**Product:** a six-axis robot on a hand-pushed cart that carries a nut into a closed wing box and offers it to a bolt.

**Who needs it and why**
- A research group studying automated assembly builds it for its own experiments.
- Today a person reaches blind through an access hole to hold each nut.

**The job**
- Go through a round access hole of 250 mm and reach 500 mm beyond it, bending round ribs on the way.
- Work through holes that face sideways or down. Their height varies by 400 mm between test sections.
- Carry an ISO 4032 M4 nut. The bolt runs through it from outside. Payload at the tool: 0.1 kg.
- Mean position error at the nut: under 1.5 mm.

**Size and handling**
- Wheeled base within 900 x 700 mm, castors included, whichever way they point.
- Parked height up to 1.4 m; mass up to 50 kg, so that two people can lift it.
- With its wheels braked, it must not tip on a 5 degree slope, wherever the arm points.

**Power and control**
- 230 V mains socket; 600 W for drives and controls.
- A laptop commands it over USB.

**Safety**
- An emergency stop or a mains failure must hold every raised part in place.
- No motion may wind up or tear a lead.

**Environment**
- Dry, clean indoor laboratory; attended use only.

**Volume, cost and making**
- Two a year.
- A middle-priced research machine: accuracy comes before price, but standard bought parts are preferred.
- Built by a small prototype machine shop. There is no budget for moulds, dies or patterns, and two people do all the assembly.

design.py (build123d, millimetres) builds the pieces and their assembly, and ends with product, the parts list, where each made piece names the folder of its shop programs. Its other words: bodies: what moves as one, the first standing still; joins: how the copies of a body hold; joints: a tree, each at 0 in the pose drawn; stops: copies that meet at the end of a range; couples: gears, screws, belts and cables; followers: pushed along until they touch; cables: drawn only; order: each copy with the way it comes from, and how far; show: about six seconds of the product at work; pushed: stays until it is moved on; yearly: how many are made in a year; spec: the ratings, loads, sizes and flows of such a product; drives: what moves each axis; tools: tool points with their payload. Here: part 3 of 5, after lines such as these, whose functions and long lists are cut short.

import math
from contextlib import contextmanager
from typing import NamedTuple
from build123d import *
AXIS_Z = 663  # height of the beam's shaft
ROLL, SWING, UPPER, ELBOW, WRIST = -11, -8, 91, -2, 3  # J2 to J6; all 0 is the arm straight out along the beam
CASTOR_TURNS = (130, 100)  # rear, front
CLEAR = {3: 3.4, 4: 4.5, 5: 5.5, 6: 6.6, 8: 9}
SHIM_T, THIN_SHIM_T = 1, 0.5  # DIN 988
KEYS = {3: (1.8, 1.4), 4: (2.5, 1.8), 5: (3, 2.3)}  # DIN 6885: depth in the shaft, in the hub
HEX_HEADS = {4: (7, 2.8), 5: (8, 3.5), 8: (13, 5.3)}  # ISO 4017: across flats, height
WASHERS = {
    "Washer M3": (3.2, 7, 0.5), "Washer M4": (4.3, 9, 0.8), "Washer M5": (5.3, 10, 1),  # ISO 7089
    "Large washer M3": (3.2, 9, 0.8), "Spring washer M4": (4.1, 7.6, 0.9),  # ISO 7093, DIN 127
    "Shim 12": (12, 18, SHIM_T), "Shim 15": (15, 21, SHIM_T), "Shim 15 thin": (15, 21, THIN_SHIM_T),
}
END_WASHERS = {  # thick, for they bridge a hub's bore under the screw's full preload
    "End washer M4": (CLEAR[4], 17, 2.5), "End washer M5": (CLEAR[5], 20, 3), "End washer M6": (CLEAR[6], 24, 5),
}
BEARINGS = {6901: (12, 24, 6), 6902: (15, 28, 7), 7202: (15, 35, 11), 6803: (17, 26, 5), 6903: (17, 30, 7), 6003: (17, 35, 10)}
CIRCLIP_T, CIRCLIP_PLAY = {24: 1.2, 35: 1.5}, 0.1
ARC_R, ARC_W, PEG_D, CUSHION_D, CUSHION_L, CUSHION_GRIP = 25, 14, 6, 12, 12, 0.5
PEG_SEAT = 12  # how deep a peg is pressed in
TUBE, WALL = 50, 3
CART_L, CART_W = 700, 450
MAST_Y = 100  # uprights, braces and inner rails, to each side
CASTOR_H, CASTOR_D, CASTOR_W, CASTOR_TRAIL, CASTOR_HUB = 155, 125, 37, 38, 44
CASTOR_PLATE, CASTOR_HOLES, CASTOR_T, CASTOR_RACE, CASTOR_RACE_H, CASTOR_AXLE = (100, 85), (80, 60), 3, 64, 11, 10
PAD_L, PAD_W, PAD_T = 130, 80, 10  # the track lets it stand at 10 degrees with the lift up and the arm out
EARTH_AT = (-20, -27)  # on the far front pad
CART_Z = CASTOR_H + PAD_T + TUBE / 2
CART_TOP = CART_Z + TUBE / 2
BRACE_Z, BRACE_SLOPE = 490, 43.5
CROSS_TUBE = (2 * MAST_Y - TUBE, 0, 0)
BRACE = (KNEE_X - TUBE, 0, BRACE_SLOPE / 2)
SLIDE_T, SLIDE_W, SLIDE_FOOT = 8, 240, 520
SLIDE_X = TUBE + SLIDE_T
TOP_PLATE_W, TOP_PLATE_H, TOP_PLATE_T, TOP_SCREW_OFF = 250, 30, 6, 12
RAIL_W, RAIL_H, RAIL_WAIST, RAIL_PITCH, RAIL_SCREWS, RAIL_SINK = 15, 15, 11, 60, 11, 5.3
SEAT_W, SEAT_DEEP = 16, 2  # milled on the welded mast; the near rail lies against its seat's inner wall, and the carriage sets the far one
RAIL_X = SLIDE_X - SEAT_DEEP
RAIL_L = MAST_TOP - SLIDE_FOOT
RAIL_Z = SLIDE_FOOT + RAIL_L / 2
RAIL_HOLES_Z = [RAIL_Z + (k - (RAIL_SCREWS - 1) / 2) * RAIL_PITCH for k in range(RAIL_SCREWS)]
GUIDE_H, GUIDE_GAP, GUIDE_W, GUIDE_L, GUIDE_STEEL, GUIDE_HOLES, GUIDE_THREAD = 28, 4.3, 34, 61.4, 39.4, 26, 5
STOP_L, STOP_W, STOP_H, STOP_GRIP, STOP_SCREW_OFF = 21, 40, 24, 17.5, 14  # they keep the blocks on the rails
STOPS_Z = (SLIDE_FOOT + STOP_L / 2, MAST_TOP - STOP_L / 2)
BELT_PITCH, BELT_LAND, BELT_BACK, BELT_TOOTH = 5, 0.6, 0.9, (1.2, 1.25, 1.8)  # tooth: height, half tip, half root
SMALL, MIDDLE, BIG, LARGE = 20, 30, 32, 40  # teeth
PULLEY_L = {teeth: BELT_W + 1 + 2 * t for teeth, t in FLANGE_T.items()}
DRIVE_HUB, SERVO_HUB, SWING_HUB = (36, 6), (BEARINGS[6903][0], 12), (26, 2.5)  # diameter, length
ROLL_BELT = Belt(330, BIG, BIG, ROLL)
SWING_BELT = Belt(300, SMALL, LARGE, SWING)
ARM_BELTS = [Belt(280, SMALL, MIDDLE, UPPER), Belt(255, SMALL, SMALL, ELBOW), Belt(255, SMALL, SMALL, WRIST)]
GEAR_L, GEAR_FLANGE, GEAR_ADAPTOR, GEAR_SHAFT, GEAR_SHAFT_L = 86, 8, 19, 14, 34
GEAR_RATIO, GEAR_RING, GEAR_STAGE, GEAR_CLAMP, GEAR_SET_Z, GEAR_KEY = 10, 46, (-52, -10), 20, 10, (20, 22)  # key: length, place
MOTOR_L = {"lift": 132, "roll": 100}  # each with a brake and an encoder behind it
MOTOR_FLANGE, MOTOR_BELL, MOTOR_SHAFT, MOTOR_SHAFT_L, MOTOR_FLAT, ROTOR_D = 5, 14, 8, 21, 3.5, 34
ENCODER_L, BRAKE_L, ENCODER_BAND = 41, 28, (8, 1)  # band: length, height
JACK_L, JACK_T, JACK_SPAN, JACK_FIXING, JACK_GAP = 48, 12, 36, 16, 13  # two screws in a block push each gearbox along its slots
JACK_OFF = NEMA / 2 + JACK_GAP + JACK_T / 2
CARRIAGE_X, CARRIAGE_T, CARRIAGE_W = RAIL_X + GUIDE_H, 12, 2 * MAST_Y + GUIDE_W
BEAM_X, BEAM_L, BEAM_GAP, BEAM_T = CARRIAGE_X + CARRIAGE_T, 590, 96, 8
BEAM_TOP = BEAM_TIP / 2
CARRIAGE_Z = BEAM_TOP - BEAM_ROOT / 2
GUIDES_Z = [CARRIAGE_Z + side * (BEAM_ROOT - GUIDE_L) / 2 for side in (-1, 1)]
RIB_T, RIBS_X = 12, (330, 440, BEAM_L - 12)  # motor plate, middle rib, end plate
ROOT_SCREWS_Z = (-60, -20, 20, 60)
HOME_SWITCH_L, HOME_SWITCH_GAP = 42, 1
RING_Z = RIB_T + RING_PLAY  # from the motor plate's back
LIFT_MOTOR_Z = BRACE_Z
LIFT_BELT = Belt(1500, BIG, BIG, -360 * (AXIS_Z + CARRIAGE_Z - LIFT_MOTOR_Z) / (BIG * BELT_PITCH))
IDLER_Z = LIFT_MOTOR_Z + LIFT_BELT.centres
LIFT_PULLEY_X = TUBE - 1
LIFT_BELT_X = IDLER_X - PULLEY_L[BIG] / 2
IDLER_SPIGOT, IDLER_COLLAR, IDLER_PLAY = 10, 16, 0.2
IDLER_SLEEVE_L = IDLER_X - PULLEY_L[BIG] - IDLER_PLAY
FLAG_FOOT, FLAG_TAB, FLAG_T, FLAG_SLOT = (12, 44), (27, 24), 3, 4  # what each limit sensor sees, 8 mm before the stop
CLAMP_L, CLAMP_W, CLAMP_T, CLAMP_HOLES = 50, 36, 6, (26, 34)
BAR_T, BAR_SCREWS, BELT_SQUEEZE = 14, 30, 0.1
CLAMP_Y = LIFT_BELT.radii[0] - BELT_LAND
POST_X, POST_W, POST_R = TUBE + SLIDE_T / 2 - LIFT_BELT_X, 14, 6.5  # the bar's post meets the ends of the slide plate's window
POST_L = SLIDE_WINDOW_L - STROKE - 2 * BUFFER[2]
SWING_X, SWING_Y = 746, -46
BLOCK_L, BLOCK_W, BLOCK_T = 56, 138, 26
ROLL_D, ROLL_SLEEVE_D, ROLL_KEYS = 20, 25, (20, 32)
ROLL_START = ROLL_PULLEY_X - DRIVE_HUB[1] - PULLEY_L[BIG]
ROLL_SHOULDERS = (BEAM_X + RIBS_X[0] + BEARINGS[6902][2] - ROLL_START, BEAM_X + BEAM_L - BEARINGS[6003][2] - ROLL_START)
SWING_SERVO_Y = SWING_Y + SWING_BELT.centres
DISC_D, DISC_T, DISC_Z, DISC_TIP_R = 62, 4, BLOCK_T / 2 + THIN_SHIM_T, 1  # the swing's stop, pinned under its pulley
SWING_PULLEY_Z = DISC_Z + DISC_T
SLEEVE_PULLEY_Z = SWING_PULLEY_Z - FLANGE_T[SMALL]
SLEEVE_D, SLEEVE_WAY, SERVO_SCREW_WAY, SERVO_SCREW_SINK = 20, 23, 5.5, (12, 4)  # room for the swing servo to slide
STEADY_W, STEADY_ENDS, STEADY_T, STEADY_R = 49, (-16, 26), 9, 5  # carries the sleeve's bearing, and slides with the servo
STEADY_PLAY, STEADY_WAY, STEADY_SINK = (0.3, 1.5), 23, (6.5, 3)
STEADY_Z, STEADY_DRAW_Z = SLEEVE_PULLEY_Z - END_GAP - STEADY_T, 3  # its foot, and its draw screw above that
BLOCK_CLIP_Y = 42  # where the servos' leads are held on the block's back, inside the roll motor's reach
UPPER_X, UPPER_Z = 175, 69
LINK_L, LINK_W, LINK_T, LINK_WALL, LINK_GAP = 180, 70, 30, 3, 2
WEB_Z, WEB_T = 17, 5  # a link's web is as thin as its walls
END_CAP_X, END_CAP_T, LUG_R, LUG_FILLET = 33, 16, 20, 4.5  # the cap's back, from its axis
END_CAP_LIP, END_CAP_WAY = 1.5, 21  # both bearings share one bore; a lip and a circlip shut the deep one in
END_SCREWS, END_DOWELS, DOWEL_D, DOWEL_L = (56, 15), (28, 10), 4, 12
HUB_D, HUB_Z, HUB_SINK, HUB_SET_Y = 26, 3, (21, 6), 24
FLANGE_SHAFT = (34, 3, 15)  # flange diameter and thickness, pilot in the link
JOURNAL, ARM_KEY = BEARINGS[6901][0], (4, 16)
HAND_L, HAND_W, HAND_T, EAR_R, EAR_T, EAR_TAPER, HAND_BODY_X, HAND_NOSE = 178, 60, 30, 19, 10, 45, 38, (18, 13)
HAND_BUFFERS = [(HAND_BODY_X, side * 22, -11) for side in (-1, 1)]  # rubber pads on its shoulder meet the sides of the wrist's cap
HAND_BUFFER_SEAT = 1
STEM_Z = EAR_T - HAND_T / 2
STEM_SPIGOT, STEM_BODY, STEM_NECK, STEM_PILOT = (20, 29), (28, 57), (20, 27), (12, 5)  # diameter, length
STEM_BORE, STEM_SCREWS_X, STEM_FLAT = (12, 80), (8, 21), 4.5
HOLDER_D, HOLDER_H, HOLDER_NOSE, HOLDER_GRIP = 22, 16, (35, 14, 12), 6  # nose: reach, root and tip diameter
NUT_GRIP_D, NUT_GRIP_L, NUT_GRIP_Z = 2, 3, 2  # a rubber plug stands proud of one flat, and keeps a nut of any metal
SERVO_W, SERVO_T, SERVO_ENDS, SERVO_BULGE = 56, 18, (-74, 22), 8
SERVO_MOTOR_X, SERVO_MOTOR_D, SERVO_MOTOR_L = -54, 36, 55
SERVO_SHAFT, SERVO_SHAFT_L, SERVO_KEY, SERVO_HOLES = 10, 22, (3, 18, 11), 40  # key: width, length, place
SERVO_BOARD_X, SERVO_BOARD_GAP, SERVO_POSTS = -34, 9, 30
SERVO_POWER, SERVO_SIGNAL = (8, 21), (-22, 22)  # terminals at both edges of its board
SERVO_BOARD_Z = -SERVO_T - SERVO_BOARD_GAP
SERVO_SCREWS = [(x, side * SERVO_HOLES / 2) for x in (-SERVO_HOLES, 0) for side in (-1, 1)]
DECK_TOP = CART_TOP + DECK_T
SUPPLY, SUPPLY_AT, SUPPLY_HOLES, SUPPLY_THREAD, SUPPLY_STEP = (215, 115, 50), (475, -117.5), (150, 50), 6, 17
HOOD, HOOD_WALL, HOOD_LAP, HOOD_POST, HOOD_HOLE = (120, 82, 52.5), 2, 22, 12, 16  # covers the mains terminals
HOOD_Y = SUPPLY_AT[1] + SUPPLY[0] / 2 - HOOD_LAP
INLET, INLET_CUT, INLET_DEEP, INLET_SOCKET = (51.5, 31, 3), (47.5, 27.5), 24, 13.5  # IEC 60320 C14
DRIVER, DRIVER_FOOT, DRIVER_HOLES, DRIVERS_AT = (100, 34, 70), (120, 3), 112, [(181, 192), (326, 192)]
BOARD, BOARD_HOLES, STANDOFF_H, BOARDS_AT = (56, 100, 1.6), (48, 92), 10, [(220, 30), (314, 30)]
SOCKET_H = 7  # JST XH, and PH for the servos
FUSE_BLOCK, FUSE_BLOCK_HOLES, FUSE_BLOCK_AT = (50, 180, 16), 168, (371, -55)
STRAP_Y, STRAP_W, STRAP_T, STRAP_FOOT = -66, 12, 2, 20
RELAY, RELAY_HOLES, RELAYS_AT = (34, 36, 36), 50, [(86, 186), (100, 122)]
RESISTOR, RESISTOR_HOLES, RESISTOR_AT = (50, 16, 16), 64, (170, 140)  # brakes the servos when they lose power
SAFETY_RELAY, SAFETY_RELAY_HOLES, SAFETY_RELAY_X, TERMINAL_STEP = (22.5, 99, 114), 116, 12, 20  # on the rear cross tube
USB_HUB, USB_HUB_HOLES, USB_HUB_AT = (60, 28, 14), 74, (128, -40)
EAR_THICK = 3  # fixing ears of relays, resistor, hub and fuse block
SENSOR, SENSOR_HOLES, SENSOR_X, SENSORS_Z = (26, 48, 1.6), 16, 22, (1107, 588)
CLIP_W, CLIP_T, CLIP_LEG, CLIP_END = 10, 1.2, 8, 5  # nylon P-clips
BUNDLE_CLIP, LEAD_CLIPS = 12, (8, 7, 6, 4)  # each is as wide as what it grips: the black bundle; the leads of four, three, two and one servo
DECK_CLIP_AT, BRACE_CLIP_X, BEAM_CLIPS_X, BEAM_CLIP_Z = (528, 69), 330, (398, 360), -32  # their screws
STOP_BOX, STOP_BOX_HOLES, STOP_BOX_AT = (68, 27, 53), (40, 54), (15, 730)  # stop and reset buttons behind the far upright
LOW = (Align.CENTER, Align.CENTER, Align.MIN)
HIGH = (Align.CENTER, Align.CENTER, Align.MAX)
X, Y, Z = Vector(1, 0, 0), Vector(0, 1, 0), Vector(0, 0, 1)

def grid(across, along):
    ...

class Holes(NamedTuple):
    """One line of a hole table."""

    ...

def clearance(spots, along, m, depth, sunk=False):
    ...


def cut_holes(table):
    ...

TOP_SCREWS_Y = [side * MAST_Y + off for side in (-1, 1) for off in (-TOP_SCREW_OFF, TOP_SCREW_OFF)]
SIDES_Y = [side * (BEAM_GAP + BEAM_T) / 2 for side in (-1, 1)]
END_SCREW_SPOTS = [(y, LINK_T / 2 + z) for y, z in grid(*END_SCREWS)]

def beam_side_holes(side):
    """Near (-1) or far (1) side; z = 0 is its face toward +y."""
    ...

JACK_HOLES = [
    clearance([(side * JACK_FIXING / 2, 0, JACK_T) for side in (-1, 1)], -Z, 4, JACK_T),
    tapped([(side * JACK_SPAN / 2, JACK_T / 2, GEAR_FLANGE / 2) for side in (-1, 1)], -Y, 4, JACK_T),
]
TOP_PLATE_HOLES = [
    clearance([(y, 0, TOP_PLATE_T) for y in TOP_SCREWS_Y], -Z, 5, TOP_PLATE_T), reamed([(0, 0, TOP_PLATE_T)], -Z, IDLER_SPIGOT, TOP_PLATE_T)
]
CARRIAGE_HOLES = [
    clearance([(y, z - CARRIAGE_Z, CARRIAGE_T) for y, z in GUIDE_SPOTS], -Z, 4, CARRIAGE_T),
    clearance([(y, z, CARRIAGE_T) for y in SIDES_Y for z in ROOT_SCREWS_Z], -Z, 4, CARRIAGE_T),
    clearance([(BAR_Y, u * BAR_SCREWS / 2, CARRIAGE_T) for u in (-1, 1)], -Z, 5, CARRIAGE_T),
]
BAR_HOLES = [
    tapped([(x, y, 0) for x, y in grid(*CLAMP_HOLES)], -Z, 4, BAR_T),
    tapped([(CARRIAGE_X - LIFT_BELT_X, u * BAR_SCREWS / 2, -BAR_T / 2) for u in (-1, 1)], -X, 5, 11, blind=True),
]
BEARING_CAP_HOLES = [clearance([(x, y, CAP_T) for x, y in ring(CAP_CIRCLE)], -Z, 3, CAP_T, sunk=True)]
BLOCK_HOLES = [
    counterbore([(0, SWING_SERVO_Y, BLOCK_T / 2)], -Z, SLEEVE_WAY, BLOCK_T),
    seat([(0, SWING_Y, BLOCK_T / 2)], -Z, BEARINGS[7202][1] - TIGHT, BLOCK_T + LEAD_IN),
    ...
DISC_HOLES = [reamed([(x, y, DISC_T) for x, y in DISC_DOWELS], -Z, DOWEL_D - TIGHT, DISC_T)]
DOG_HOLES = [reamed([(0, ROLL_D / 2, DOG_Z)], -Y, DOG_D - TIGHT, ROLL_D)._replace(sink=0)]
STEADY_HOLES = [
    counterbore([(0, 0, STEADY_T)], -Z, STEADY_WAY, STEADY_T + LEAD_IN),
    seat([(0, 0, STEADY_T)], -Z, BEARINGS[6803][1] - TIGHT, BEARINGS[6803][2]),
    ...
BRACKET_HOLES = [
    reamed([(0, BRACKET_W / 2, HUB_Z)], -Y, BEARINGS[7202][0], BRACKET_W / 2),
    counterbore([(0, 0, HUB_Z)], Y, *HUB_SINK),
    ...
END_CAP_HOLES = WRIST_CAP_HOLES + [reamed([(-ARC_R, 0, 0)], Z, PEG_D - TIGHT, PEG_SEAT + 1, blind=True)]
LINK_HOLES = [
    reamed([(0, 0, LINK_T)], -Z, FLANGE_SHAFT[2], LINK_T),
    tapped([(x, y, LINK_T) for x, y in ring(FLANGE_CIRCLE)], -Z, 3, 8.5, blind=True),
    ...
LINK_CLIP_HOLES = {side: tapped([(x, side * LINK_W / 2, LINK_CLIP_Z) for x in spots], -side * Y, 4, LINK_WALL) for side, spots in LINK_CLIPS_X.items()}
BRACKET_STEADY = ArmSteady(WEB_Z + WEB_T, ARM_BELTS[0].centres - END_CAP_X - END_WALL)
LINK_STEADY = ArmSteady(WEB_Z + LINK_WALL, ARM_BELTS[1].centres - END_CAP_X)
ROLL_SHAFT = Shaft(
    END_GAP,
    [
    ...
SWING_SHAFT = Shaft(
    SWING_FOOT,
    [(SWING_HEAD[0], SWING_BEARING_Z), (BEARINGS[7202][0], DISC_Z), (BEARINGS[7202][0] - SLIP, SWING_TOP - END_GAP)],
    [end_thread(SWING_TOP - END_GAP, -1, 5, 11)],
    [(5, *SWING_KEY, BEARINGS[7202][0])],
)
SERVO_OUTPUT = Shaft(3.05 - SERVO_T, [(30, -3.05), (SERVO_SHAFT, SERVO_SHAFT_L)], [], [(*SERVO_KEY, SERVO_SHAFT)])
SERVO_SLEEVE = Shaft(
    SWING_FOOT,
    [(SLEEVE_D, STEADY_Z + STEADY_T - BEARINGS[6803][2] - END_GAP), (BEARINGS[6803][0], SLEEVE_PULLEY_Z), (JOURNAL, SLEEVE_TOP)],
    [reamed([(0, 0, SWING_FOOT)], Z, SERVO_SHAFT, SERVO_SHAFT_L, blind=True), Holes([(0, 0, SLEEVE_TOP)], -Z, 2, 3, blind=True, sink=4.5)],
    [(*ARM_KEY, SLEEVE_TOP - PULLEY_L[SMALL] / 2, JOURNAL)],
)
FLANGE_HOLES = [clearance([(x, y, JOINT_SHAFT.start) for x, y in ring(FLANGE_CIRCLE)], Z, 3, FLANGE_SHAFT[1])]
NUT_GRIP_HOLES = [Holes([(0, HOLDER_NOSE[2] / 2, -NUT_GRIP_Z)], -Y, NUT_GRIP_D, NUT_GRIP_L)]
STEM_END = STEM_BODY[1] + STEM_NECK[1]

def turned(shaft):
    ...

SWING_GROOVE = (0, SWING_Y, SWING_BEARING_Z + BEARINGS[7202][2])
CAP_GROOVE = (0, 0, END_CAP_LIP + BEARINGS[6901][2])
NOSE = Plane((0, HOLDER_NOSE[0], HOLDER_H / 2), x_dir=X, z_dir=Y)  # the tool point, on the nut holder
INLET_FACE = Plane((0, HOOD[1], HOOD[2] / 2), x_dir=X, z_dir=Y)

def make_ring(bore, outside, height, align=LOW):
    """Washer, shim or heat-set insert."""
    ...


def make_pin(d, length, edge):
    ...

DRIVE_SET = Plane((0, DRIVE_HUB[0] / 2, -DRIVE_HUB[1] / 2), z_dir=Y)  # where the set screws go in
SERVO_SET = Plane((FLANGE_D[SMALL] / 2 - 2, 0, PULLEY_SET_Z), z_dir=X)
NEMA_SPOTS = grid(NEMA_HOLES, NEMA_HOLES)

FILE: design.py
# ================================================================ bought: servo
def make_servo_gearbox():
    back, front = SERVO_ENDS
    corner = back + SERVO_BULGE
    with BuildPart() as case:
        with BuildSketch():
            with BuildLine():
                Polyline((corner, -SERVO_W / 2), (front, -SERVO_W / 2), (front, SERVO_W / 2), (corner, SERVO_W / 2))
                ThreePointArc((corner, SERVO_W / 2), (back, 0), (corner, -SERVO_W / 2))
            fillet(make_face().vertices(), 4)
        extrude(amount=-SERVO_T)
        with Locations((0, 0, -SERVO_T)):  # angle encoder, and posts for the board
            Cylinder(8, SERVO_BOARD_GAP - 2, align=HIGH)
            with GridLocations(SERVO_POSTS, SERVO_POSTS, 2, 2):
                Cylinder(2.5, SERVO_BOARD_GAP, align=HIGH)
        cut_holes([
            Holes([(x, y, 0) for x, y in SERVO_SCREWS], -Z, 3, 12),
            Holes([(0, 0, 0)], -Z, SERVO_SHAFT + 0.05, 3),
            Holes([(0, 0, -3)], -Z, 30.2, SERVO_T - 6),
        ])
    return case.part


def make_servo_output():
    return turned(SERVO_OUTPUT)


def make_servo_motor():
    with BuildPart() as motor:
        with Locations((SERVO_MOTOR_X, 0, -SERVO_T)):
            Cylinder(SERVO_MOTOR_D / 2, SERVO_MOTOR_L, align=HIGH)
            chamfer(motor.edges().group_by(Axis.Z)[0], 1)
        with Locations((SERVO_MOTOR_X, 0, 12 - SERVO_T - SERVO_MOTOR_L)):  # band round the can
            Cylinder(SERVO_MOTOR_D / 2 + 0.8, 2.5)
        with Locations((SERVO_MOTOR_X, 0, -SERVO_T - SERVO_MOTOR_L)):
            Cylinder(6.5, 4, align=HIGH)  # rear bearing
            Cylinder(1.6, 5.5, align=HIGH)
            with PolarLocations(12, 4, 45):  # vents
                Cylinder(2.5, 8, align=LOW, mode=Mode.SUBTRACT)
            with PolarLocations(14, 2, 90):  # tags
                Box(0.6, 4, 6, align=HIGH)
    return motor.part


def make_servo_board():
    with BuildPart() as board:
        with Locations(((SERVO_BOARD_X + SERVO_ENDS[1]) / 2, 0, SERVO_BOARD_Z)):
            Box(SERVO_ENDS[1] - SERVO_BOARD_X, SERVO_W - 2, BOARD[2], align=HIGH)
    return board.part


def make_servo_parts():
    with BuildPart() as parts:
        with Locations((0, 0, SERVO_BOARD_Z - BOARD[2])):
            for (x, y), size in ((SERVO_POWER, (11, 8, 10)), (SERVO_SIGNAL, (10, 6, SOCKET_H))):
                with Locations((x, y), (x, -y)):
                    Box(*size, align=HIGH)
            with Locations((-27, 0)):  # bridge transistors
                with GridLocations(0, 8, 1, 4):
                    Box(9, 6.5, 2.3, align=HIGH)
            Box(9, 9, 1.5, align=HIGH)  # controller
            with Locations((-14, 9), (-14, -9)):
                Cylinder(3.2, 8, align=HIGH)
            with Locations((15, 0)):
                with GridLocations(6, 7, 2, 3):
                    Box(2, 4, 1.2, align=HIGH)
            with Locations((-7, 20), (-7, -20)):  # trimmers
                Box(7, 7, 5, align=HIGH)
            with Locations((-3, 11), (-3, -11)):
                with GridLocations(5, 0, 3, 1):
                    Box(3, 1.6, 1, align=HIGH)
    return parts.part


# ================================================================ bought: electrics
SUPPLY_WAYS = {"L": -42, "N": -31, "PE": -20, "power good": 6, "0 V": 20, "24 V": 38}
SUPPLY_TERMINALS = {name: (SUPPLY[0] / 2 - SUPPLY_STEP / 2, y, 26) for name, y in SUPPLY_WAYS.items()}


def make_supply():
    length, width, height = SUPPLY
    with BuildPart() as supply:
        Box(*SUPPLY, align=LOW)
        fillet(supply.edges().filter_by(Axis.X), 1.5)
        with Locations((length / 2, 0, 12)):
            Box(2 * SUPPLY_STEP, width - 3, height, align=LOW, mode=Mode.SUBTRACT)
        with Locations(*SUPPLY_TERMINALS.values()):
            Box(12, 10, 14, align=HIGH)
        with Locations((-SUPPLY_STEP, 0, height)):  # vents
            with GridLocations(11, 33, 15, 3):
                Box(5, 27, 8, align=HIGH, mode=Mode.SUBTRACT)
        with BuildSketch(Plane.YZ.offset(-length / 2)):  # embossed panel and two case screws
            with Locations((-4, height / 2 - 2)):
                RectangleRounded(48, 27, 3)
                RectangleRounded(44, 23, 2, mode=Mode.SUBTRACT)
                Circle(2)
            with Locations((-47, height - 9), (47, height - 9)):
                Circle(3)
        extrude(amount=1.2, mode=Mode.SUBTRACT)
        cut_holes([Holes([(x, y, 0) for x, y in grid(*SUPPLY_HOLES)], Z, 4, SUPPLY_THREAD)])
    return supply.part


INLET_PINS = {"L": (-INLET_SOCKET - 2, -7), "N": (-INLET_SOCKET - 2, 7), "PE": (2 - INLET_SOCKET, 0)}
COUPLER, COUPLER_IN, COUPLER_GRIP, CORD_D = (16, 24), 14, 0.05, 7  # IEC 60320 C13

def make_mains_inlet():
    with BuildPart() as inlet:
        with BuildSketch():
            RectangleRounded(INLET[0], INLET[1], 2)
        extrude(amount=INLET[2])
        Box(INLET_CUT[0] - 0.4, INLET_CUT[1] - 0.4, INLET_DEEP, align=HIGH)
        with BuildSketch(Plane.YZ):  # snaps behind the hood's wall
            for side in (-1, 1):
                edge = side * (INLET_CUT[1] / 2 - 0.2)
                Polygon(*[(edge, -HOOD_WALL - 0.1), (edge, -HOOD_WALL - 7), (edge + side * 0.8, -HOOD_WALL - 0.1)][::side], align=None)
        extrude(amount=4, both=True)
        with Locations((-INLET_SOCKET, 0, INLET[2])):
            Box(*COUPLER, COUPLER_IN, align=HIGH, mode=Mode.SUBTRACT)
        with Locations((0, 0, INLET[2])):  # fuse drawer
            Box(7, 23, 1, align=LOW)
        with Locations(Pos(INLET_SOCKET + 1, 0, INLET[2]) * Rot(X=9)):  # rocker
            Box(12.5, 18, 4)
        with Locations(*[(x, y, -INLET_DEEP) for x, y in INLET_PINS.values()]):
            Box(4.8, 0.8, 8, align=HIGH)
    return inlet.part


def make_cord_connector():
    with BuildPart() as connector:
        Box(COUPLER[0] + COUPLER_GRIP, COUPLER[1] + COUPLER_GRIP, COUPLER_IN, align=HIGH)
        with BuildSketch():
            RectangleRounded(COUPLER[0] + 2, COUPLER[1] + 4, 3)
        extrude(amount=24, taper=5)
        Cylinder(CORD_D / 2 + 1.5, 38, align=LOW)
    return connector.part


def make_mains_plug():
    with BuildPart() as plug:
        Cylinder(18, 18, align=LOW)  # CEE 7/7
        with Locations((0, 0, 18)):
            Cone(15, CORD_D / 2 + 1.5, 32, align=LOW)
        with Locations((-9.5, 0), (9.5, 0)):
            Cylinder(2.4, 19, align=HIGH)
    return plug.part


def make_grommet():
    with BuildPart() as grommet:
        add(make_ring(HOOD_HOLE - 4, HOOD_HOLE, HOOD_WALL))
        with Locations((0, 0, -2), (0, 0, HOOD_WALL)):
            add(make_ring(HOOD_HOLE - 4, HOOD_HOLE + 4, 2))
    return grommet.part


def clip_eye(d):
    """From the cable to the screw, and to the face that carries it."""
    return d / 2 + CLIP_LEG, d / 2 + CLIP_T


def make_cable_clip(d):
    """Screwed shut; the cable runs along y, and the screw is at +x."""
    reach, height = clip_eye(d)
    with BuildPart() as clip:
        with BuildSketch(Plane.XZ):
            Rectangle(reach + CLIP_END, 2 * CLIP_T, align=(Align.MIN, Align.MIN))
            with Locations((0, height)):
                Circle(height)
                Circle(d / 2, mode=Mode.SUBTRACT)
        extrude(amount=CLIP_W / 2, both=True)
        fillet(clip.edges().filter_by(Axis.Z).group_by(Axis.X)[-1], 0.4 * CLIP_W)
        cut_holes([clearance([(reach, 0, 0)], Z, 4, 2 * CLIP_T)])
    return clip.part


def make_ring_terminal():
    with BuildPart() as terminal:
        Cylinder(4, 0.8, align=LOW)
        Box(8, 4, 0.8, align=(Align.MIN, Align.CENTER, Align.MIN))
        with Locations(Plane((7, 0, 2.5), z_dir=X)):
            Cylinder(2.4, 10, align=LOW)
        Cylinder(2.15, 2, mode=Mode.SUBTRACT)
    return terminal.part


def with_ears(body, spacing, along):
    """A box with a fixing ear at each end."""
    spots = [along * side * spacing / 2 for side in (-1, 1)]
    with BuildPart() as box:
        add(body)
        with BuildSketch():
            SlotCenterToCenter(spacing, 12, rotation=90 * along.Y)
        extrude(amount=EAR_THICK)
        cut_holes([clearance(spots, Z, 4, EAR_THICK)])
    return box.part


DRIVER_USB = (20, -DRIVER[1] / 2, 16)


def make_driver():
    length, width, height = DRIVER
    with BuildPart() as driver:
        Box(*DRIVER, align=LOW)
        Box(DRIVER_FOOT[0], width, DRIVER_FOOT[1], align=LOW)
        with Locations((0, width / 2, DRIVER_FOOT[1])):  # fins
            with GridLocations(9, 0, 10, 1):
                Box(6, 16, height, align=LOW, mode=Mode.SUBTRACT)
        with Locations(DRIVER_USB):
            Box(8, 2, 4, mode=Mode.SUBTRACT)
        cut_holes([clearance([(side * DRIVER_HOLES / 2, 0, 0) for side in (-1, 1)], Z, 4, DRIVER_FOOT[1])])
    return driver.part


DRIVER_PLUGS = {"power": (-38, 12), "motor": (-19, 22), "encoder": (10, 24), "signal": (36, 22)}  # place, length
PLUG_Y, PLUG_H = -6, 13


def make_driver_plugs():
    with BuildPart() as plugs:
        for x, length in DRIVER_PLUGS.values():
            with Locations((x, PLUG_Y, DRIVER[2])):
                Box(length, 14, PLUG_H, align=LOW)
                with Locations((0, -7, PLUG_H / 2)):
                    with GridLocations(5, 0, length // 5, 1):
                        Cylinder(1.6, 4, rotation=(90, 0, 0), mode=Mode.SUBTRACT)
    return plugs.part


def make_fuse_block():
    width, length, height = FUSE_BLOCK
    with BuildPart() as block:
        Box(width, length, height, align=LOW)
        with Locations((0, 0, height)):
            with GridLocations(width / 4, 0, 3, 1):
                Box(1.5, length, 2, align=HIGH, mode=Mode.SUBTRACT)
        with Locations((0, -length / 2, EAR_THICK), (0, length / 2, EAR_THICK)):
            Box(16, 26, height, align=LOW, mode=Mode.SUBTRACT)
        with Locations((0, STRAP_Y)):  # strap over its near end
            Box(width + 2 * STRAP_T, STRAP_W, height + STRAP_T, align=LOW)
            Box(width + 2 * STRAP_FOOT, STRAP_W, STRAP_T, align=LOW)
        cut_holes([clearance([(0, side * FUSE_BLOCK_HOLES / 2, 0) for side in (-1, 1)], Z, 4, EAR_THICK)])
    return block.part


def make_safety_relay():
    width, length, height = SAFETY_RELAY
    with BuildPart() as relay:
        Box(*SAFETY_RELAY, align=LOW)
        with Locations((0, -length / 2, height), (0, length / 2, height)):  # steps for the terminals
            Box(width, 2 * TERMINAL_STEP, 2 * TERMINAL_STEP, mode=Mode.SUBTRACT)
    return with_ears(relay.part, SAFETY_RELAY_HOLES, Y)


def make_brake_resistor():
    with BuildPart() as resistor:
        Box(*RESISTOR, align=LOW)
        with Locations((0, 0, RESISTOR[2])):
            with GridLocations(0, RESISTOR[1] / 2, 1, 2):  # fins
                Box(RESISTOR[0], 2, 2, align=HIGH, mode=Mode.SUBTRACT)
            with GridLocations(RESISTOR[0] - 10, 0, 2, 1):  # tags
                Box(0.8, 4, 6, align=LOW)
    return with_ears(resistor.part, RESISTOR_HOLES, X)


def make_relay():
    with BuildPart() as relay:
        Box(*RELAY, align=LOW)
        fillet(relay.edges().group_by(Axis.Z)[-1], 2)
        with Locations((0, 0, RELAY[2])):
            with GridLocations(16, 16, 2, 2):
                Box(6.3, 0.8, 8, align=LOW)
    return with_ears(relay.part, RELAY_HOLES, Y)


def make_usb_hub():
    with BuildPart() as hub:
        Box(*USB_HUB, align=LOW)
        fillet(hub.edges().group_by(Axis.Z)[-1], 2)
        with Locations((0, 0, USB_HUB[2] / 2)):
            with GridLocations(18, USB_HUB[1], 3, 2):
                Box(12.5, 2, 5, mode=Mode.SUBTRACT)
    return with_ears(hub.part, USB_HUB_HOLES, X)


SENSOR_FEET, SENSOR_HEAD_Y, SENSOR_PLUG_Y = 2, 16, -17


def make_sensor_board():
    with BuildPart() as board:
        with Locations((0, 0, SENSOR_FEET)):
            Box(*SENSOR, align=LOW)
        with GridLocations(SENSOR_HOLES, 0, 2, 1):
            Cylinder(3, SENSOR_FEET, align=LOW)
            Cylinder(CLEAR[3] / 2, 10, mode=Mode.SUBTRACT)
    return board.part


def make_sensor_head():
    with BuildPart() as head:
        with Locations((0, 0, SENSOR_FEET + SENSOR[2])):
            with Locations((0, SENSOR_HEAD_Y)):
                Box(16, 10, 8, align=LOW)
            with Locations((0, SENSOR_PLUG_Y)):
                Box(10, 6, SOCKET_H, align=LOW)
    return head.part


def make_home_switch():
    return make_pin(8, HOME_SWITCH_L, 0.5)


def make_stop_base():
    size, height, _ = STOP_BOX
    with BuildPart() as base:
        with BuildSketch():
            RectangleRounded(size, size, 5)
        extrude(amount=height)
        offset(amount=-2.5, openings=base.faces().sort_by(Axis.Z)[-1])
        cut_holes([clearance([(x, y, 0) for x, y in grid(*STOP_BOX_HOLES)], Z, 4, 2.5), Holes([(0, size / 2, height / 2)], -Y, 6, 2.5)])
    return base.part


def make_stop_lid():
    size, start, top = STOP_BOX
    with BuildPart() as lid:
        with BuildSketch(Plane.XY.offset(start)):
            RectangleRounded(size, size, 5)
        extrude(amount=top - start)
        offset(amount=-2.5, openings=lid.faces().sort_by(Axis.Z)[0])
    return lid.part


def make_stop_button():
    with BuildPart() as button:
        with Locations((0, 0, STOP_BOX[2] + 20)):
            Cylinder(20, 19, align=LOW)
            fillet(button.edges().group_by(Axis.Z)[-1], 9)
            Cylinder(12, 20, align=HIGH)
    return button.part


def make_reset_button():
    with BuildPart() as button:
        with Locations((STOP_BOX[0] / 3, -STOP_BOX[0] / 3, STOP_BOX[2])):
            Cylinder(6, 6, align=LOW)
    return button.part


# ================================================================ where the links stand
def facing(origin, x, z):
    return Plane(origin, x_dir=x, z_dir=z).location


def point(place, *local):
    return [round(v, 3) for v in (place * Pos(*local)).position]


def direction(place, way):
    return [round(v, 6) for v in (place * Pos(way)).position - place.position]


def heads(place, row, rise=0):
    """A screw's place at each hole of a table's line."""
    return [place * Plane(spot, z_dir=-row.along).location * Pos(0, 0, rise) for spot in row.spots]


def raised(places, height):
    return [place * Pos(0, 0, height) for place in places]


SIDES = (-1, 1)
FLIP = Rot(X=180)
BEAM = Pos(0, 0, AXIS_Z)
HEAD = BEAM * Pos(SWING_X, 0, 0) * Rot(X=ROLL)
SHOULDER = HEAD * Pos(0, SWING_Y, 0) * Rot(Z=SWING)
ARM_JOINTS = ("upper arm", "elbow", "wrist")
ARM_LENGTHS = (UPPER_X, LINK_L, LINK_L)
LINKS = [SHOULDER * Pos(0, -HUB_Z, UPPER_Z) * Rot(X=-90)]  # links 3 to 6
for arm_length, arm_belt in zip(ARM_LENGTHS, ARM_BELTS):
    LINKS.append(LINKS[-1] * Pos(arm_length, 0, -LINK_GAP) * Rot(Z=arm_belt.turn) * FLIP)
PIVOTS = [link * Pos(length, 0, 0) for link, length in zip(LINKS, ARM_LENGTHS)]
SERVOS = [HEAD * Pos(0, SWING_SERVO_Y, -BLOCK_T / 2) * Rot(Z=90)] + [pivot * Pos(-belt.centres, 0, WEB_Z) for pivot, belt in zip(PIVOTS, ARM_BELTS)]
STEM_PLACE = LINKS[3] * facing((HAND_L, 0, STEM_Z), Z, X)
HOLDER = STEM_PLACE * Pos(0, 0, STEM_END)
GEARBOXES = {"lift": facing((SLIDE_X, 0, LIFT_MOTOR_Z), Z, -X), "roll": BEAM * facing((BEAM_X + RIBS_X[0] + RIB_T, 0, ROLL_BELT.centres), Z, -X)}
JACKS = {axis: place * facing((way * JACK_OFF, 0, 0), way * Y, -Z) for (axis, place), way in zip(GEARBOXES.items(), (1, -1))}
MOTORS = {axis: place * Pos(0, 0, -GEAR_L) for axis, place in GEARBOXES.items()}
IDLER = facing((0, 0, IDLER_Z), Z, X)
RIBS = [BEAM * facing((BEAM_X + x, 0, 0), Y, X) for x in RIBS_X]
HOME_SWITCH = RIBS[1] * facing((0, -ROLL_D / 2 - HOME_SWITCH_GAP, RIB_T / 2), X, -Y)
CASTORS = [Pos(x, side * (CART_W - PAD_W) / 2, CASTOR_H) for x in (PAD_L / 2, CART_L - PAD_L / 2) for side in SIDES]
FORKS = [place * Rot(Z=CASTOR_TURNS[k // 2]) for k, place in enumerate(CASTORS)]
UPRIGHTS = [facing((TUBE / 2, side * MAST_Y, CART_TOP), Z, X) for side in SIDES]
SENSORS = [facing((SENSOR_X, side * (MAST_Y + TUBE / 2), z), X, side * Y) for side, z in zip(SIDES, SENSORS_Z)]
STOP_STATION = facing((STOP_BOX_AT[0], MAST_Y + TUBE / 2, STOP_BOX_AT[1]), X, Y)
EARTH = CASTORS[3] * Pos(*EARTH_AT, PAD_T) * Rot(Z=180)
DECK = Pos(0, 0, DECK_TOP)
SUPPLY_PLACE = DECK * Pos(*SUPPLY_AT) * Rot(Z=90)
HOOD_PLACE = DECK * Pos(SUPPLY_AT[0], HOOD_Y)
INLET_PLACE = HOOD_PLACE * INLET_FACE.location
CONNECTOR = INLET_PLACE * Pos(-INLET_SOCKET, 0, INLET[2])
MAINS_PLUG = facing((CART_L - 2 * TUBE - 10, CART_W / 2 - TUBE / 2, CART_TOP + 18), Y, -X)  # lies on the far side rail
BOARDS = [DECK * Pos(*spot, STANDOFF_H) for spot in BOARDS_AT]
DRIVERS = [DECK * Pos(*spot) for spot in DRIVERS_AT]
RELAYS = [DECK * Pos(*spot) for spot in RELAYS_AT]
SAFETY_PLACE = Pos(SAFETY_RELAY_X, 0, CART_TOP)


class Clip(NamedTuple):
    body: str
    d: int
    place: Location  # of its screw


DECK_CLIP = Clip("frame", LEAD_CLIPS[0], DECK * Pos(*DECK_CLIP_AT) * Rot(Z=90))
BRACE_CLIP = Clip("frame", BUNDLE_CLIP, facing((BRACE_CLIP_X, MAST_Y - TUBE / 2, BRACE_Z), -Z, -Y))
BEAM_CLIPS = [
    Clip("beam", d, BEAM * facing((BEAM_X + x, BEAM_GAP / 2, BEAM_CLIP_Z), -X, -Y)) for d, x in zip((BUNDLE_CLIP, LEAD_CLIPS[0]), BEAM_CLIPS_X)
]
BLOCK_CLIP = Clip("link 2", LEAD_CLIPS[0], HEAD * facing((-BLOCK_L / 2, BLOCK_CLIP_Y, 0), Y, -X))
ARM_CLIPS = [  # two on the shoulder bracket, two on the upper link, one on the lower
    [Clip("link 3", d, LINKS[0] * facing(row.spots[0], X, -row.along)) for d, row in zip(LEAD_CLIPS[1:], BRACKET_HOLES[-2:])],
    *[
        [Clip(f"link {k + 3}", d, LINKS[k] * facing(spot, Z, side * Y)) for d, spot in zip(LEAD_CLIPS[k + 1 :], LINK_CLIP_HOLES[side].spots)]
        for k, side in enumerate(SIDES, 1)
    ],
]

# ================================================================ the build, step by step
PLACES, BODIES, JOINS, COUPLES, BENCHES = {}, {"frame": []}, [], [], [[]]


def stand(piece, body, places):
    """Enters copies of a piece on a body, and gives their names."""
    known = PLACES.setdefault(piece, [])
    names = [f"{piece}-{len(known) + k + 1}" for k in range(len(places))]
    known += places
    BODIES.setdefault(body, []).extend(names)
    return names


def put(names, way, travel):
    BENCHES[-1].append({"put": names, "from": way, "travel": travel} if BENCHES[-1] else {"put": names})
    return names


def fit(piece, body, places, way=Z, travel=40):
    """One step: the copies come from `way`, as the first of them sees it."""
    places = places if isinstance(places, list) else [places]
    return put(stand(piece, body, places), direction(places[0], way), travel)


def fit_unit(parts, way, travel=40):
    """One step for all parts of a bought unit, each given as piece, body, place."""
    return put([name for piece, body, place in parts for name in stand(piece, body, [place])], direction(parts[0][2], way), travel)


def fit_bearing(number, housing, shaft, place, way, travel=30):
    return fit_unit([(f"Bearing {number} outer ring", housing, place), (f"Bearing {number} inner ring", shaft, place)], way, travel)


def fit_key(shaft, index, body, place):
    width, length, z, d = shaft.keyseats[index]
    return fit(f"Key {width}x{length}", body, place * Pos(d / 2 - KEYS[width][0], 0, z), X, 10)


def fit_on_washer(washer, screw, body, places, travel=20):
    places = places if isinstance(places, list) else [places]
    fit(washer, body, places, travel=travel)
    fit(screw, body, raised(places, (WASHERS | END_WASHERS)[washer][2]), travel=travel)


def fit_inserts(piece, body, places, host):
    join("press", [(insert, *host) for insert in fit(piece, body, places, travel=10)])


def fit_clips(clips, screw):
    for body, d, place in clips:
        fit(f"Cable clip {d}", body, place * Pos(-clip_eye(d)[0], 0, 0), travel=20)
        fit_on_washer("Washer M4", screw, body, place * Pos(0, 0, 2 * CLIP_T))


def fit_peg(length, host, body, face, cushion, cushion_length):
    """Pressed in until it stands out of a face as far as its cushion does."""
    peg = fit(f"Peg {PEG_D}x{length}", body, face * Pos(0, 0, cushion_length - length), travel=30)
    join("press", [(*peg, *host), (*fit(cushion, body, face, travel=20), *peg)])


def fit_belt(piece, body, place):
    """A short belt is looped over its driver while it is slack, and the follower then slides into it."""
    names = stand(piece, body, [place])
    BENCHES[-1].append({"put": names, "in_place": "wound"})
    return names[0]


def fit_cap_bearings(cap, body, shaft, pivot):
    """Pressed into one bore, the first down to its lip and locked there by a circlip."""
    _, outside, width = BEARINGS[6901]
    groove = pivot * Pos(*CAP_GROOVE)
    deep, _ = fit_bearing(6901, body, shaft, pivot * Pos(0, 0, END_CAP_LIP), Z, 40)
    clip = fit(f"Circlip {outside}", body, groove)
    fit("Cap spacer", body, groove * Pos(0, 0, CIRCLIP_T[outside]))
    fit("Arm shaft spacer", shaft, groove)
    flush, _ = fit_bearing(6901, body, shaft, pivot * Pos(0, 0, LINK_T - width), Z)
    join("press", [(deep, *cap), (flush, *cap)])
    join("snap", zip(clip, cap))


def fit_swing_bearings(block):
    """Pressed in from both sides, with the wide faces of their outer rings against the circlip."""
    outside, groove = BEARINGS[7202][1], SHOULDER * Pos(0, 0, SWING_GROOVE[2])
    join("snap", zip(fit(f"Circlip {outside}", "link 2", groove), block))
    lower, _ = fit_bearing(7202, "link 2", "link 3", groove * FLIP, Z)
    fit("Swing shaft spacer", "link 3", groove)
    upper, _ = fit_bearing(7202, "link 2", "link 3", groove * Pos(0, 0, CIRCLIP_T[outside]), Z)
    join("press", [(lower, *block), (upper, *block)])


@contextmanager
def on_the_bench(name, way, travel):
    BENCHES.append([])
    yield
    steps = BENCHES.pop()
    BENCHES[-1].append({"group": name, "steps": steps})
    put([f"@{name}"], way, travel)


def join(kind, pairs):
    JOINS.extend([a, b, kind] for a, b in pairs)


def weld_frame():
    inner = fit("Inner rail", "frame", [Pos(0, side * MAST_Y, CART_Z) for side in SIDES])
    ends = ((TUBE / 2, 1), (CART_L - TUBE / 2, -1))  # place, and the way into the cart
    cross = fit("Cross tube", "frame", [facing((x, CROSS_TUBE[0] / 2, CART_Z), -Y, way * Z) for x, way in ends], Z, 60)
    corners = [facing((x, side * (CART_W - TUBE) / 2, CART_Z), -side * Y, side * way * Z) for x, way in ends for side in SIDES]
    corner = fit("Corner tube", "frame", corners, -Z, 60)
    sides = fit("Side rail", "frame", [Pos(x, -way * (CART_W - TUBE) / 2, CART_Z) * Rot(Z=90 - 90 * way) for x, way in ends], Z, 60)
    pads = fit("Castor pad", "frame", CASTORS, -Z)
    with on_the_bench("mast", [0, 0, 1], 40):  # welded first, for it then still goes on the mill
        plate = fit("Slide plate", "frame", facing((TUBE, 0, SLIDE_FOOT), Y, X))
        uprights = fit("Near upright", "frame", UPRIGHTS[0], -Z) + fit("Far upright", "frame", UPRIGHTS[1], -Z)
    levels = [facing((TUBE, side * MAST_Y, BRACE_Z), X, -Y) for side in SIDES]
    braces = fit("Brace", "frame", levels[0], X) + fit("Far brace", "frame", levels[1], X)
    struts = put(stand("Strut", "frame", [place * Pos(BRACE[0], 0, 0) * Rot(Z=-BRACE_SLOPE) for place in levels]), [1, 0, 1], 60)
    # The mitres' tips melt into the seams at the cart's four corners, which are then filed smooth
    join("weld", [(tube, rail) for tube in cross for rail in inner])
    for members, others in (
        (corner, 2 * inner), (corner, 2 * sides), (pads, corner), (pads, 2 * sides), (uprights, inner),
        (2 * plate, uprights), (braces, uprights), (struts, braces), (struts, inner),
    ):
        join("weld", zip(members, others))


def fit_castors():
    for k, (plate, fork) in enumerate(zip(CASTORS, FORKS), 1):
        fit_unit([("Castor plate", "frame", plate), ("Castor fork", f"fork {k}", fork), ("Castor wheel", f"wheel {k}", fork)], -Z)
    for x, y in grid(*CASTOR_HOLES):  # each bolt goes in sideways, between plate and fork
        bolts = stand("Hex screw M8x12", "frame", [plate * Pos(x, y, -CASTOR_T) * FLIP for plate in CASTORS])
        BENCHES[-1].append({"put": bolts, "path": [[0, 0, -12.5], [2 * x, 2 * y, 0], [0, 0, -CASTOR_H]]})


def fit_guides():
    tracks = [facing((RAIL_X, side * MAST_Y, 0), Z, X) for side in SIDES]
    fit("Guide rail", "frame", [track * Pos(RAIL_Z, 0, 0) for track in tracks])
    fit("Cap screw M4x16", "frame", [track * Pos(z, 0, RAIL_H - RAIL_SINK) for track in tracks for z in RAIL_HOLES_Z])
    for z in GUIDES_Z:
        for track in tracks:
            place = track * Pos(AXIS_Z + z, 0, 0)
            fit_unit([("Guide block", "beam", place), ("Guide seals", "beam", place)], X, RAIL_L)
    stops = [track * Pos(z, 0, SEAT_DEEP) for z in STOPS_Z for track in tracks]
    fit("Rail stop", "frame", stops)
    fit("Cap screw M4x25", "frame", [stop * Pos(0, side * STOP_SCREW_OFF, STOP_GRIP) for stop in stops for side in SIDES])


def fit_jack_block(axis, body):
    fit("Jack block", body, JACKS[axis])
    fit("Cap screw M4x20", body, heads(JACKS[axis], JACK_HOLES[0]))


def tighten(axis, body):
    """The jack screws push on the gearbox's flange."""
    fit("Set screw M4x30", body, heads(JACKS[axis], JACK_HOLES[1], 30 - JACK_T - JACK_GAP))


def fit_stepper(axis, body, turn, plate, pulley_z, screw):
    """Gearbox and motor on the back of a plate, and the drive pulley in front of it."""
    case, motor, rotor, output = GEARBOXES[axis], MOTORS[axis], f"{axis} rotor", f"{axis} pulley"
    shaft, name = case * Rot(Z=turn - 90), axis.capitalize()
    with on_the_bench(f"{axis} drive", direction(case, -Z), 60):
        _, sun, carrier = fit_unit([("Gearbox case", body, case), ("Gearbox input", rotor, case), ("Gearbox output", output, shaft)], Z)
        fit_unit([*[(f"{name} motor {part}", body, motor) for part in ("stator", "brake", "encoder")], (f"{name} motor rotor", rotor, motor)], -Z)
        along_the_motor = MOTOR_L[axis] + BRAKE_L + 2 * ENCODER_L
        fit("Cap screw M4x12", body, [motor * Pos(x, y, -MOTOR_FLANGE) * FLIP for x, y in NEMA_SPOTS], travel=along_the_motor)
        fit("Set screw M4x6", rotor, case * facing((MOTOR_FLAT + 6, 0, GEAR_SET_Z - GEAR_L), Y, X))
        fit(f"Key 5x{GEAR_KEY[0]}", output, shaft * Pos(GEAR_SHAFT / 2 - KEYS[5][0], 0, GEAR_KEY[1]), X, 10)
    fit_on_washer("Washer M5", screw, body, [case * Pos(x, y, plate) for x, y in NEMA_SPOTS], 25)  # a spanner reaches them behind the belt
    wheel = shaft * Pos(0, 0, pulley_z + DRIVE_HUB[1])
    names = fit("Drive pulley", output, wheel)
    fit("Set screw M4x10", output, wheel * DRIVE_SET.location * Pos(0, 0, (GEAR_SHAFT - DRIVE_HUB[0]) / 2 + 10), travel=25)
    COUPLES.append({"follows": rotor, "drive": output, "ratio": GEAR_RATIO, "between": [sun, carrier], "unit": True})
    return names[0]


def fit_idler():
    fit("Idler axle", "frame", IDLER, -Z, 20)
    wheel = IDLER * Pos(0, 0, IDLER_SLEEVE_L + IDLER_PLAY)
    with on_the_bench("idler", [-1, 0, 0], 60):
        names = fit("Idler pulley", "idler", wheel * Rot(Z=-LIFT_BELT.turn))
        fit_bearing(6901, "idler", "frame", wheel, -Z)
        fit_bearing(6901, "idler", "frame", wheel * Pos(0, 0, PULLEY_L[BIG] - BEARINGS[6901][2]), Z)
    return names[0]


def close_idler():
    fit("Idler sleeve", "frame", IDLER, -Z)
    plate = facing((0, 0, IDLER_Z), -Y, -X)
    fit("Top plate", "frame", plate)
    fit("Nut M5", "frame", [Pos(WALL, y, IDLER_Z) * Rot(Y=90) for y in TOP_SCREWS_Y], -X)
    fit("Cap screw M5x16", "frame", heads(plate, TOP_PLATE_HOLES[0]))
    for end in (IDLER * Pos(0, 0, SLIDE_X), plate * Pos(0, 0, TOP_PLATE_T)):
        fit_on_washer("End washer M5", "Button screw M5x10", "frame", end)


CARRIAGE = BEAM * facing((CARRIAGE_X, 0, CARRIAGE_Z), Y, X)
BELT_BAR = BEAM * facing((LIFT_BELT_X, CLAMP_Y, CARRIAGE_Z), X, -Y)
ROLL_PLACE = HEAD * facing((ROLL_START - SWING_X, 0, 0), Y, X)


def build_beam():
    near, far = (BEAM * facing((BEAM_X, y + BEAM_T / 2, 0), X, -Y) for y in SIDES_Y)
    fit("Near beam side", "beam", near)
    with on_the_bench("motor plate", [0, 1, 0], 40):
        fit("Motor plate", "beam", RIBS[0])
        with on_the_bench("stop ring", [1, 0, 0], 30):
            stop = RIBS[0] * Pos(0, 0, RING_Z)
            fit_peg(30, fit("Stop ring", "stop ring", stop), "stop ring", stop * Pos(0, -ARC_R, 0) * FLIP, "Cushion", CUSHION_L)
    for piece, place in zip(("Middle rib", "End plate"), RIBS[1:]):
        fit(piece, "beam", place, X)
    with on_the_bench("far side", [0, 1, 0], 40):
        fit("Far beam side", "beam", far)
        fit_clips(BEAM_CLIPS, "Button screw M4x10")
    for side, place in zip(SIDES, (near, far)):
        fit("Sunk screw M4x16", "beam", heads(place, beam_side_holes(side)[0]))
    fit("Carriage", "beam", CARRIAGE, -Z)
    fit("Cap screw M4x20", "beam", [CARRIAGE * Pos(y, z, 0) * FLIP for y in SIDES_Y for z in ROOT_SCREWS_Z])
    bar = fit("Belt bar", "beam", BELT_BAR, -X)
    for side in SIDES:
        join("glue", zip(fit("Lift buffer", "beam", BELT_BAR * facing((POST_X, side * POST_L / 2, -BAR_T / 2), X, -side * Y), -Z, 10), bar))
    fit("Cap screw M5x20", "beam", heads(CARRIAGE, CARRIAGE_HOLES[2]))
    shaft = fit("Roll shaft", "link 2", ROLL_PLACE, Z, 320)
    join("press", zip(fit("Dog", "link 2", heads(ROLL_PLACE, DOG_HOLES[0], -ROLL_D), travel=60), shaft))
    fit_jack_block("roll", "beam")
    fit_bearing(6003, "beam", "link 2", ROLL_PLACE * Pos(0, 0, ROLL_SHOULDERS[1]), Z, 110)
    cap = RIBS[2] * Pos(0, 0, RIB_T)
    fit("Bearing cap", "beam", cap, Z, 110)
    fit("Sunk screw M3x10", "beam", heads(cap, BEARING_CAP_HOLES[0]))
    fit_bearing(6902, "beam", "link 2", RIBS[0], -Z, 45)
    fit("Shim 15", "link 2", RIBS[0] * Pos(0, 0, -SHIM_T), -Z)
    fit_key(ROLL_SHAFT, 0, "link 2", ROLL_PLACE)
    driver = fit_stepper("roll", "beam", -ROLL_BELT.driver_turn, RIB_T, RIB_T + SHIM_T, "Hex screw M5x20")
    belt = fit_belt("Roll belt", "beam", BEAM * facing((ROLL_START + PULLEY_L[BIG] / 2, 0, ROLL_BELT.centres), -Z, X))
    follower = fit("Roll pulley", "link 2", ROLL_PLACE * Pos(0, 0, PULLEY_L[BIG]) * FLIP)
    fit_on_washer("End washer M6", "Button screw M6x16", "link 2", ROLL_PLACE * FLIP)
    tighten("roll", "beam")
    COUPLES.append({"follows": "roll pulley", "drive": "roll", "between": [driver, *follower], "belt": belt})
    fit("Home switch", "beam", HOME_SWITCH, Z, 50)
    fit("Thin nut M8x1", "beam", RIBS[1] * facing((0, -BEAM_TOP, RIB_T / 2), X, -Y))


def fit_lift():
    fit_jack_block("lift", "frame")
    driver = fit_stepper("lift", "frame", LIFT_BELT.driver_turn, SLIDE_T, SLIDE_X - LIFT_PULLEY_X, "Hex screw M5x16")
    idler = fit_idler()
    with on_the_bench("beam", [1, 0, 0], 100):
        build_beam()
    flags = [CARRIAGE * Rot(Z=turn) * Pos(MAST_Y + GUIDE_HOLES / 2, CARRIAGE_Z - GUIDES_Z[1], CARRIAGE_T) for turn in (0, 180)]
    shared = [flag * Pos(0, side * GUIDE_HOLES / 2, 0) for flag in flags for side in SIDES]
    seats = [seat for seat in heads(CARRIAGE, CARRIAGE_HOLES[0]) if all((seat.position - other.position).length > 1 for other in shared)]
    fit("Cap screw M4x16", "beam", seats)
    fit("Limit flag", "beam", flags)
    fit_on_washer("Washer M4", "Cap screw M4x20", "beam", raised(shared, FLAG_T))
    belt = fit_belt("Lift belt", "frame", facing((LIFT_BELT_X, 0, LIFT_MOTOR_Z), Z, -X))
    close_idler()
    tighten("lift", "frame")
    clamp = fit("Belt clamp", "beam", BELT_BAR, travel=15)
    fit("Cap screw M4x16", "beam", heads(BELT_BAR, BAR_HOLES[0], CLAMP_T), travel=20)
    COUPLES.append({"follows": "lift pulley", "drive": "lift", "ratio": -360 / (BIG * BELT_PITCH), "between": [driver, *clamp], "belt": belt})
    COUPLES.append({"follows": "idler", "drive": "lift pulley", "between": [idler, driver], "belt": belt})


def fit_servo(body, output, place, shaft):
    fit_unit([*[(f"Servo {part}", body, place) for part in ("gearbox", "motor", "board", "parts")], ("Servo output", output, shaft)], -Z, 50)


def fit_driver_pulley(piece, body, place, shaft, key):
    """Its set screw bears on the key."""
    names = fit(piece, body, place)
    fit("Set screw M4x6", body, place * SERVO_SET.location * Pos(0, 0, shaft / 2 - KEYS[key][0] + key + 6 - SERVO_SET.origin.X), travel=20)
    return names[0]

def build_shoulder():
    block = fit("Shoulder block", "link 2", HEAD)
    fit_swing_bearings(block)
    fit_peg(PEG_SEAT + DISC_T, block, "link 2", heads(HEAD, BLOCK_HOLES[-1])[0], "Short cushion", DISC_T)
    fit("Swing shaft", "link 3", SHOULDER, -Z, 80)
    fit_clips([BLOCK_CLIP], "Button screw M4x10")
    run = HEAD * Pos(0, SWING_SERVO_Y, 0) * Rot(Z=-90)
    sleeve = run * Rot(Z=SWING_BELT.driver_turn + 90)
    slide, shaft = HEAD * Pos(0, SWING_SERVO_Y, STEADY_Z), sleeve * Pos(0, 0, -BLOCK_T / 2)
    with on_the_bench("steady", direction(HEAD, Z), 20):
        steady = fit("Servo steady", "link 2", slide)
        outer, _ = fit_bearing(6803, "link 2", "swing servo", slide * Pos(0, 0, STEADY_T - BEARINGS[6803][2]), Z)
        join("press", [(outer, *steady)])
    with on_the_bench("swing servo", direction(HEAD, -Z), 50):
        fit_servo("link 2", "swing servo", SERVOS[0], shaft)
        fit_key(SERVO_OUTPUT, 0, "swing servo", shaft)
        fit("Servo sleeve", "swing servo", sleeve)
    fit("Cap screw M3x30", "link 2", heads(slide, STEADY_HOLES[3], -STEADY_SINK[1]), travel=35)
    fit_on_washer("Large washer M3", "Cap screw M3x30", "link 2", heads(HEAD, BLOCK_HOLES[4], -SERVO_SCREW_SINK[1]), 35)
    fit_key(SERVO_SLEEVE, 0, "swing servo", sleeve)
    driver = fit_driver_pulley("Sleeve pulley", "swing servo", sleeve * Pos(0, 0, SLEEVE_PULLEY_Z), JOURNAL, ARM_KEY[0])
    fit("Shim 15 thin", "link 3", SHOULDER * Pos(0, 0, BLOCK_T / 2), Z, 60)
    with on_the_bench("stop disc", direction(SHOULDER, Z), 60):
        stop = SHOULDER * Pos(0, 0, DISC_Z)
        disc = fit("Stop disc", "link 3", stop)
        join("press", [(pin, *disc) for pin in fit("Dowel", "link 3", heads(stop, DISC_HOLES[0], -DISC_T), travel=15)])
    fit_key(SWING_SHAFT, 0, "link 3", SHOULDER)
    belt = fit_belt("Swing belt", "link 2", run * Pos(0, 0, SWING_PULLEY_Z + PULLEY_L[LARGE] / 2))
    follower = fit("Swing pulley", "link 3", SHOULDER * Pos(0, 0, SWING_PULLEY_Z + PULLEY_L[LARGE]) * FLIP, -Z, 60)
    fit("Cap screw M3x25", "link 2", heads(HEAD, BLOCK_HOLES[6]), travel=30)
    COUPLES.append({"follows": "swing servo", "drive": "swing", "between": [driver, *follower], "belt": belt})


def fit_arm_steady(piece, steady, body, output, web):
    """Two of the servo's screws hold it; its jack screw's head bears on the link's end, and a nut locks it."""
    nose = web * facing(steady.holes[-1].spots[0], Y, X)
    with on_the_bench(f"{body} steady", direction(web, Z), 30):
        housing = fit(piece, body, web)
        outer, _ = fit_bearing(6903, body, output, heads(web, steady.holes[1], -BEARINGS[6903][2])[0], Z)
        join("press", [(outer, *housing)])
        with on_the_bench(f"{body} jack", direction(nose, Z), 12):
            fit("Hex screw M4x12", body, nose * Pos(0, 0, steady.wall - steady.nose - HEX_HEADS[4][1]))
            fit("Nut M4", body, nose, -Z, 20)
    fit("Cap screw M3x16", body, heads(web, steady.holes[3], -STEADY_SINK[1]), travel=20)


def equip_link(k):
    """End cap, bearings, servo, steady, servo pulley and cable clips of link 3, 4 or 5."""
    body, pivot, servo, output = f"link {k + 3}", PIVOTS[k], SERVOS[k + 1], f"{ARM_JOINTS[k]} servo"
    with on_the_bench(f"{body} cap", direction(pivot, X), 30):
        cap = fit("Wrist cap" if ARM_JOINTS[k] == "wrist" else "End cap", body, pivot)
        join("press", [(pin, *cap) for pin in fit("Dowel", body, heads(pivot, END_CAP_HOLES[3], -7), travel=15)])
        fit_cap_bearings(cap, body, f"link {k + 4}", pivot)
        if ARM_JOINTS[k] != "wrist":
            fit_peg(PEG_SEAT + CUSHION_L, cap, body, heads(pivot, END_CAP_HOLES[-1])[0], "Cushion", CUSHION_L)
    fit("Cap screw M4x25", body, [pivot * facing((END_CAP_T - END_CAP_X, y, z), Y, X) for y, z in END_SCREW_SPOTS])
    shaft = servo * Rot(Z=ARM_BELTS[k].driver_turn + 90)
    with on_the_bench(output, direction(servo, -Z), 50):
        fit_servo(body, output, servo, shaft)
        fit_key(SERVO_OUTPUT, 0, output, shaft)
    piece, steady = ("Link steady", LINK_STEADY) if k else ("Bracket steady", BRACKET_STEADY)
    web = servo * Pos(0, 0, steady.floor - WEB_Z)
    fit_on_washer("Large washer M3", "Cap screw M3x10", body, [web * Pos(x, y, 0) for x, y in SERVO_SCREWS[:2]])
    fit_arm_steady(piece, steady, body, output, web)
    fit_clips(ARM_CLIPS[k], "Button screw M4x8")
    return fit_driver_pulley("Servo pulley", output, shaft * Pos(0, 0, LINK_T + SHIM_T - WEB_Z), SERVO_SHAFT, SERVO_KEY[0])


def build_link(k, shaft):
    body, link = f"link {k + 3}", LINKS[k]
    name = fit("Link body" if k == 1 else "Lower link body", body, link)
    join("press", zip(fit("Dowel", body, heads(link, LINK_HOLES[2], FLANGE_SHAFT[1] - DOWEL_L), travel=15), name))
    fit("Flange shaft", body, shaft, -Z, 90)
    fit("Button screw M3x10", body, heads(shaft, FLANGE_HOLES[0]), travel=15)
    return equip_link(k)


def build_hand(shaft):
    hand = fit("Hand", "link 6", LINKS[3])
    join("glue", zip(fit("Wrist shaft", "link 6", shaft, Z, 20), hand))
    fit_on_washer("End washer M5", "Button screw M5x10", "link 6", LINKS[3] * Pos(0, 0, EAR_T))  # 2 N m: 10 MPa on the printed ear
    for spot in HAND_BUFFERS:
        join("glue", zip(fit("Wrist buffer", "link 6", LINKS[3] * facing(Vector(spot) + X * HAND_BUFFER_SEAT, Y, X), -Z, 10), hand))
    fit("Tool stem", "link 6", STEM_PLACE)
    fit("Button screw M4x10", "link 6", [LINKS[3] * Pos(HAND_L - x, 0, EAR_T - HAND_T) * FLIP for x in STEM_SCREWS_X])
    holder = fit("Nut holder", "link 6", HOLDER)
    fit("Cap screw M4x12", "link 6", HOLDER * Pos(0, 0, STEM_PILOT[1] + HOLDER_GRIP))
    tip = HOLDER * NOSE.location
    with on_the_bench("nut socket", direction(tip, Z), 20):
        steel = fit("Nut socket", "link 6", tip)
        join("glue", zip(fit("Nut grip", "link 6", heads(tip, NUT_GRIP_HOLES[0], -NUT_GRIP_L), travel=10), steel))
    join("glue", zip(steel, holder))
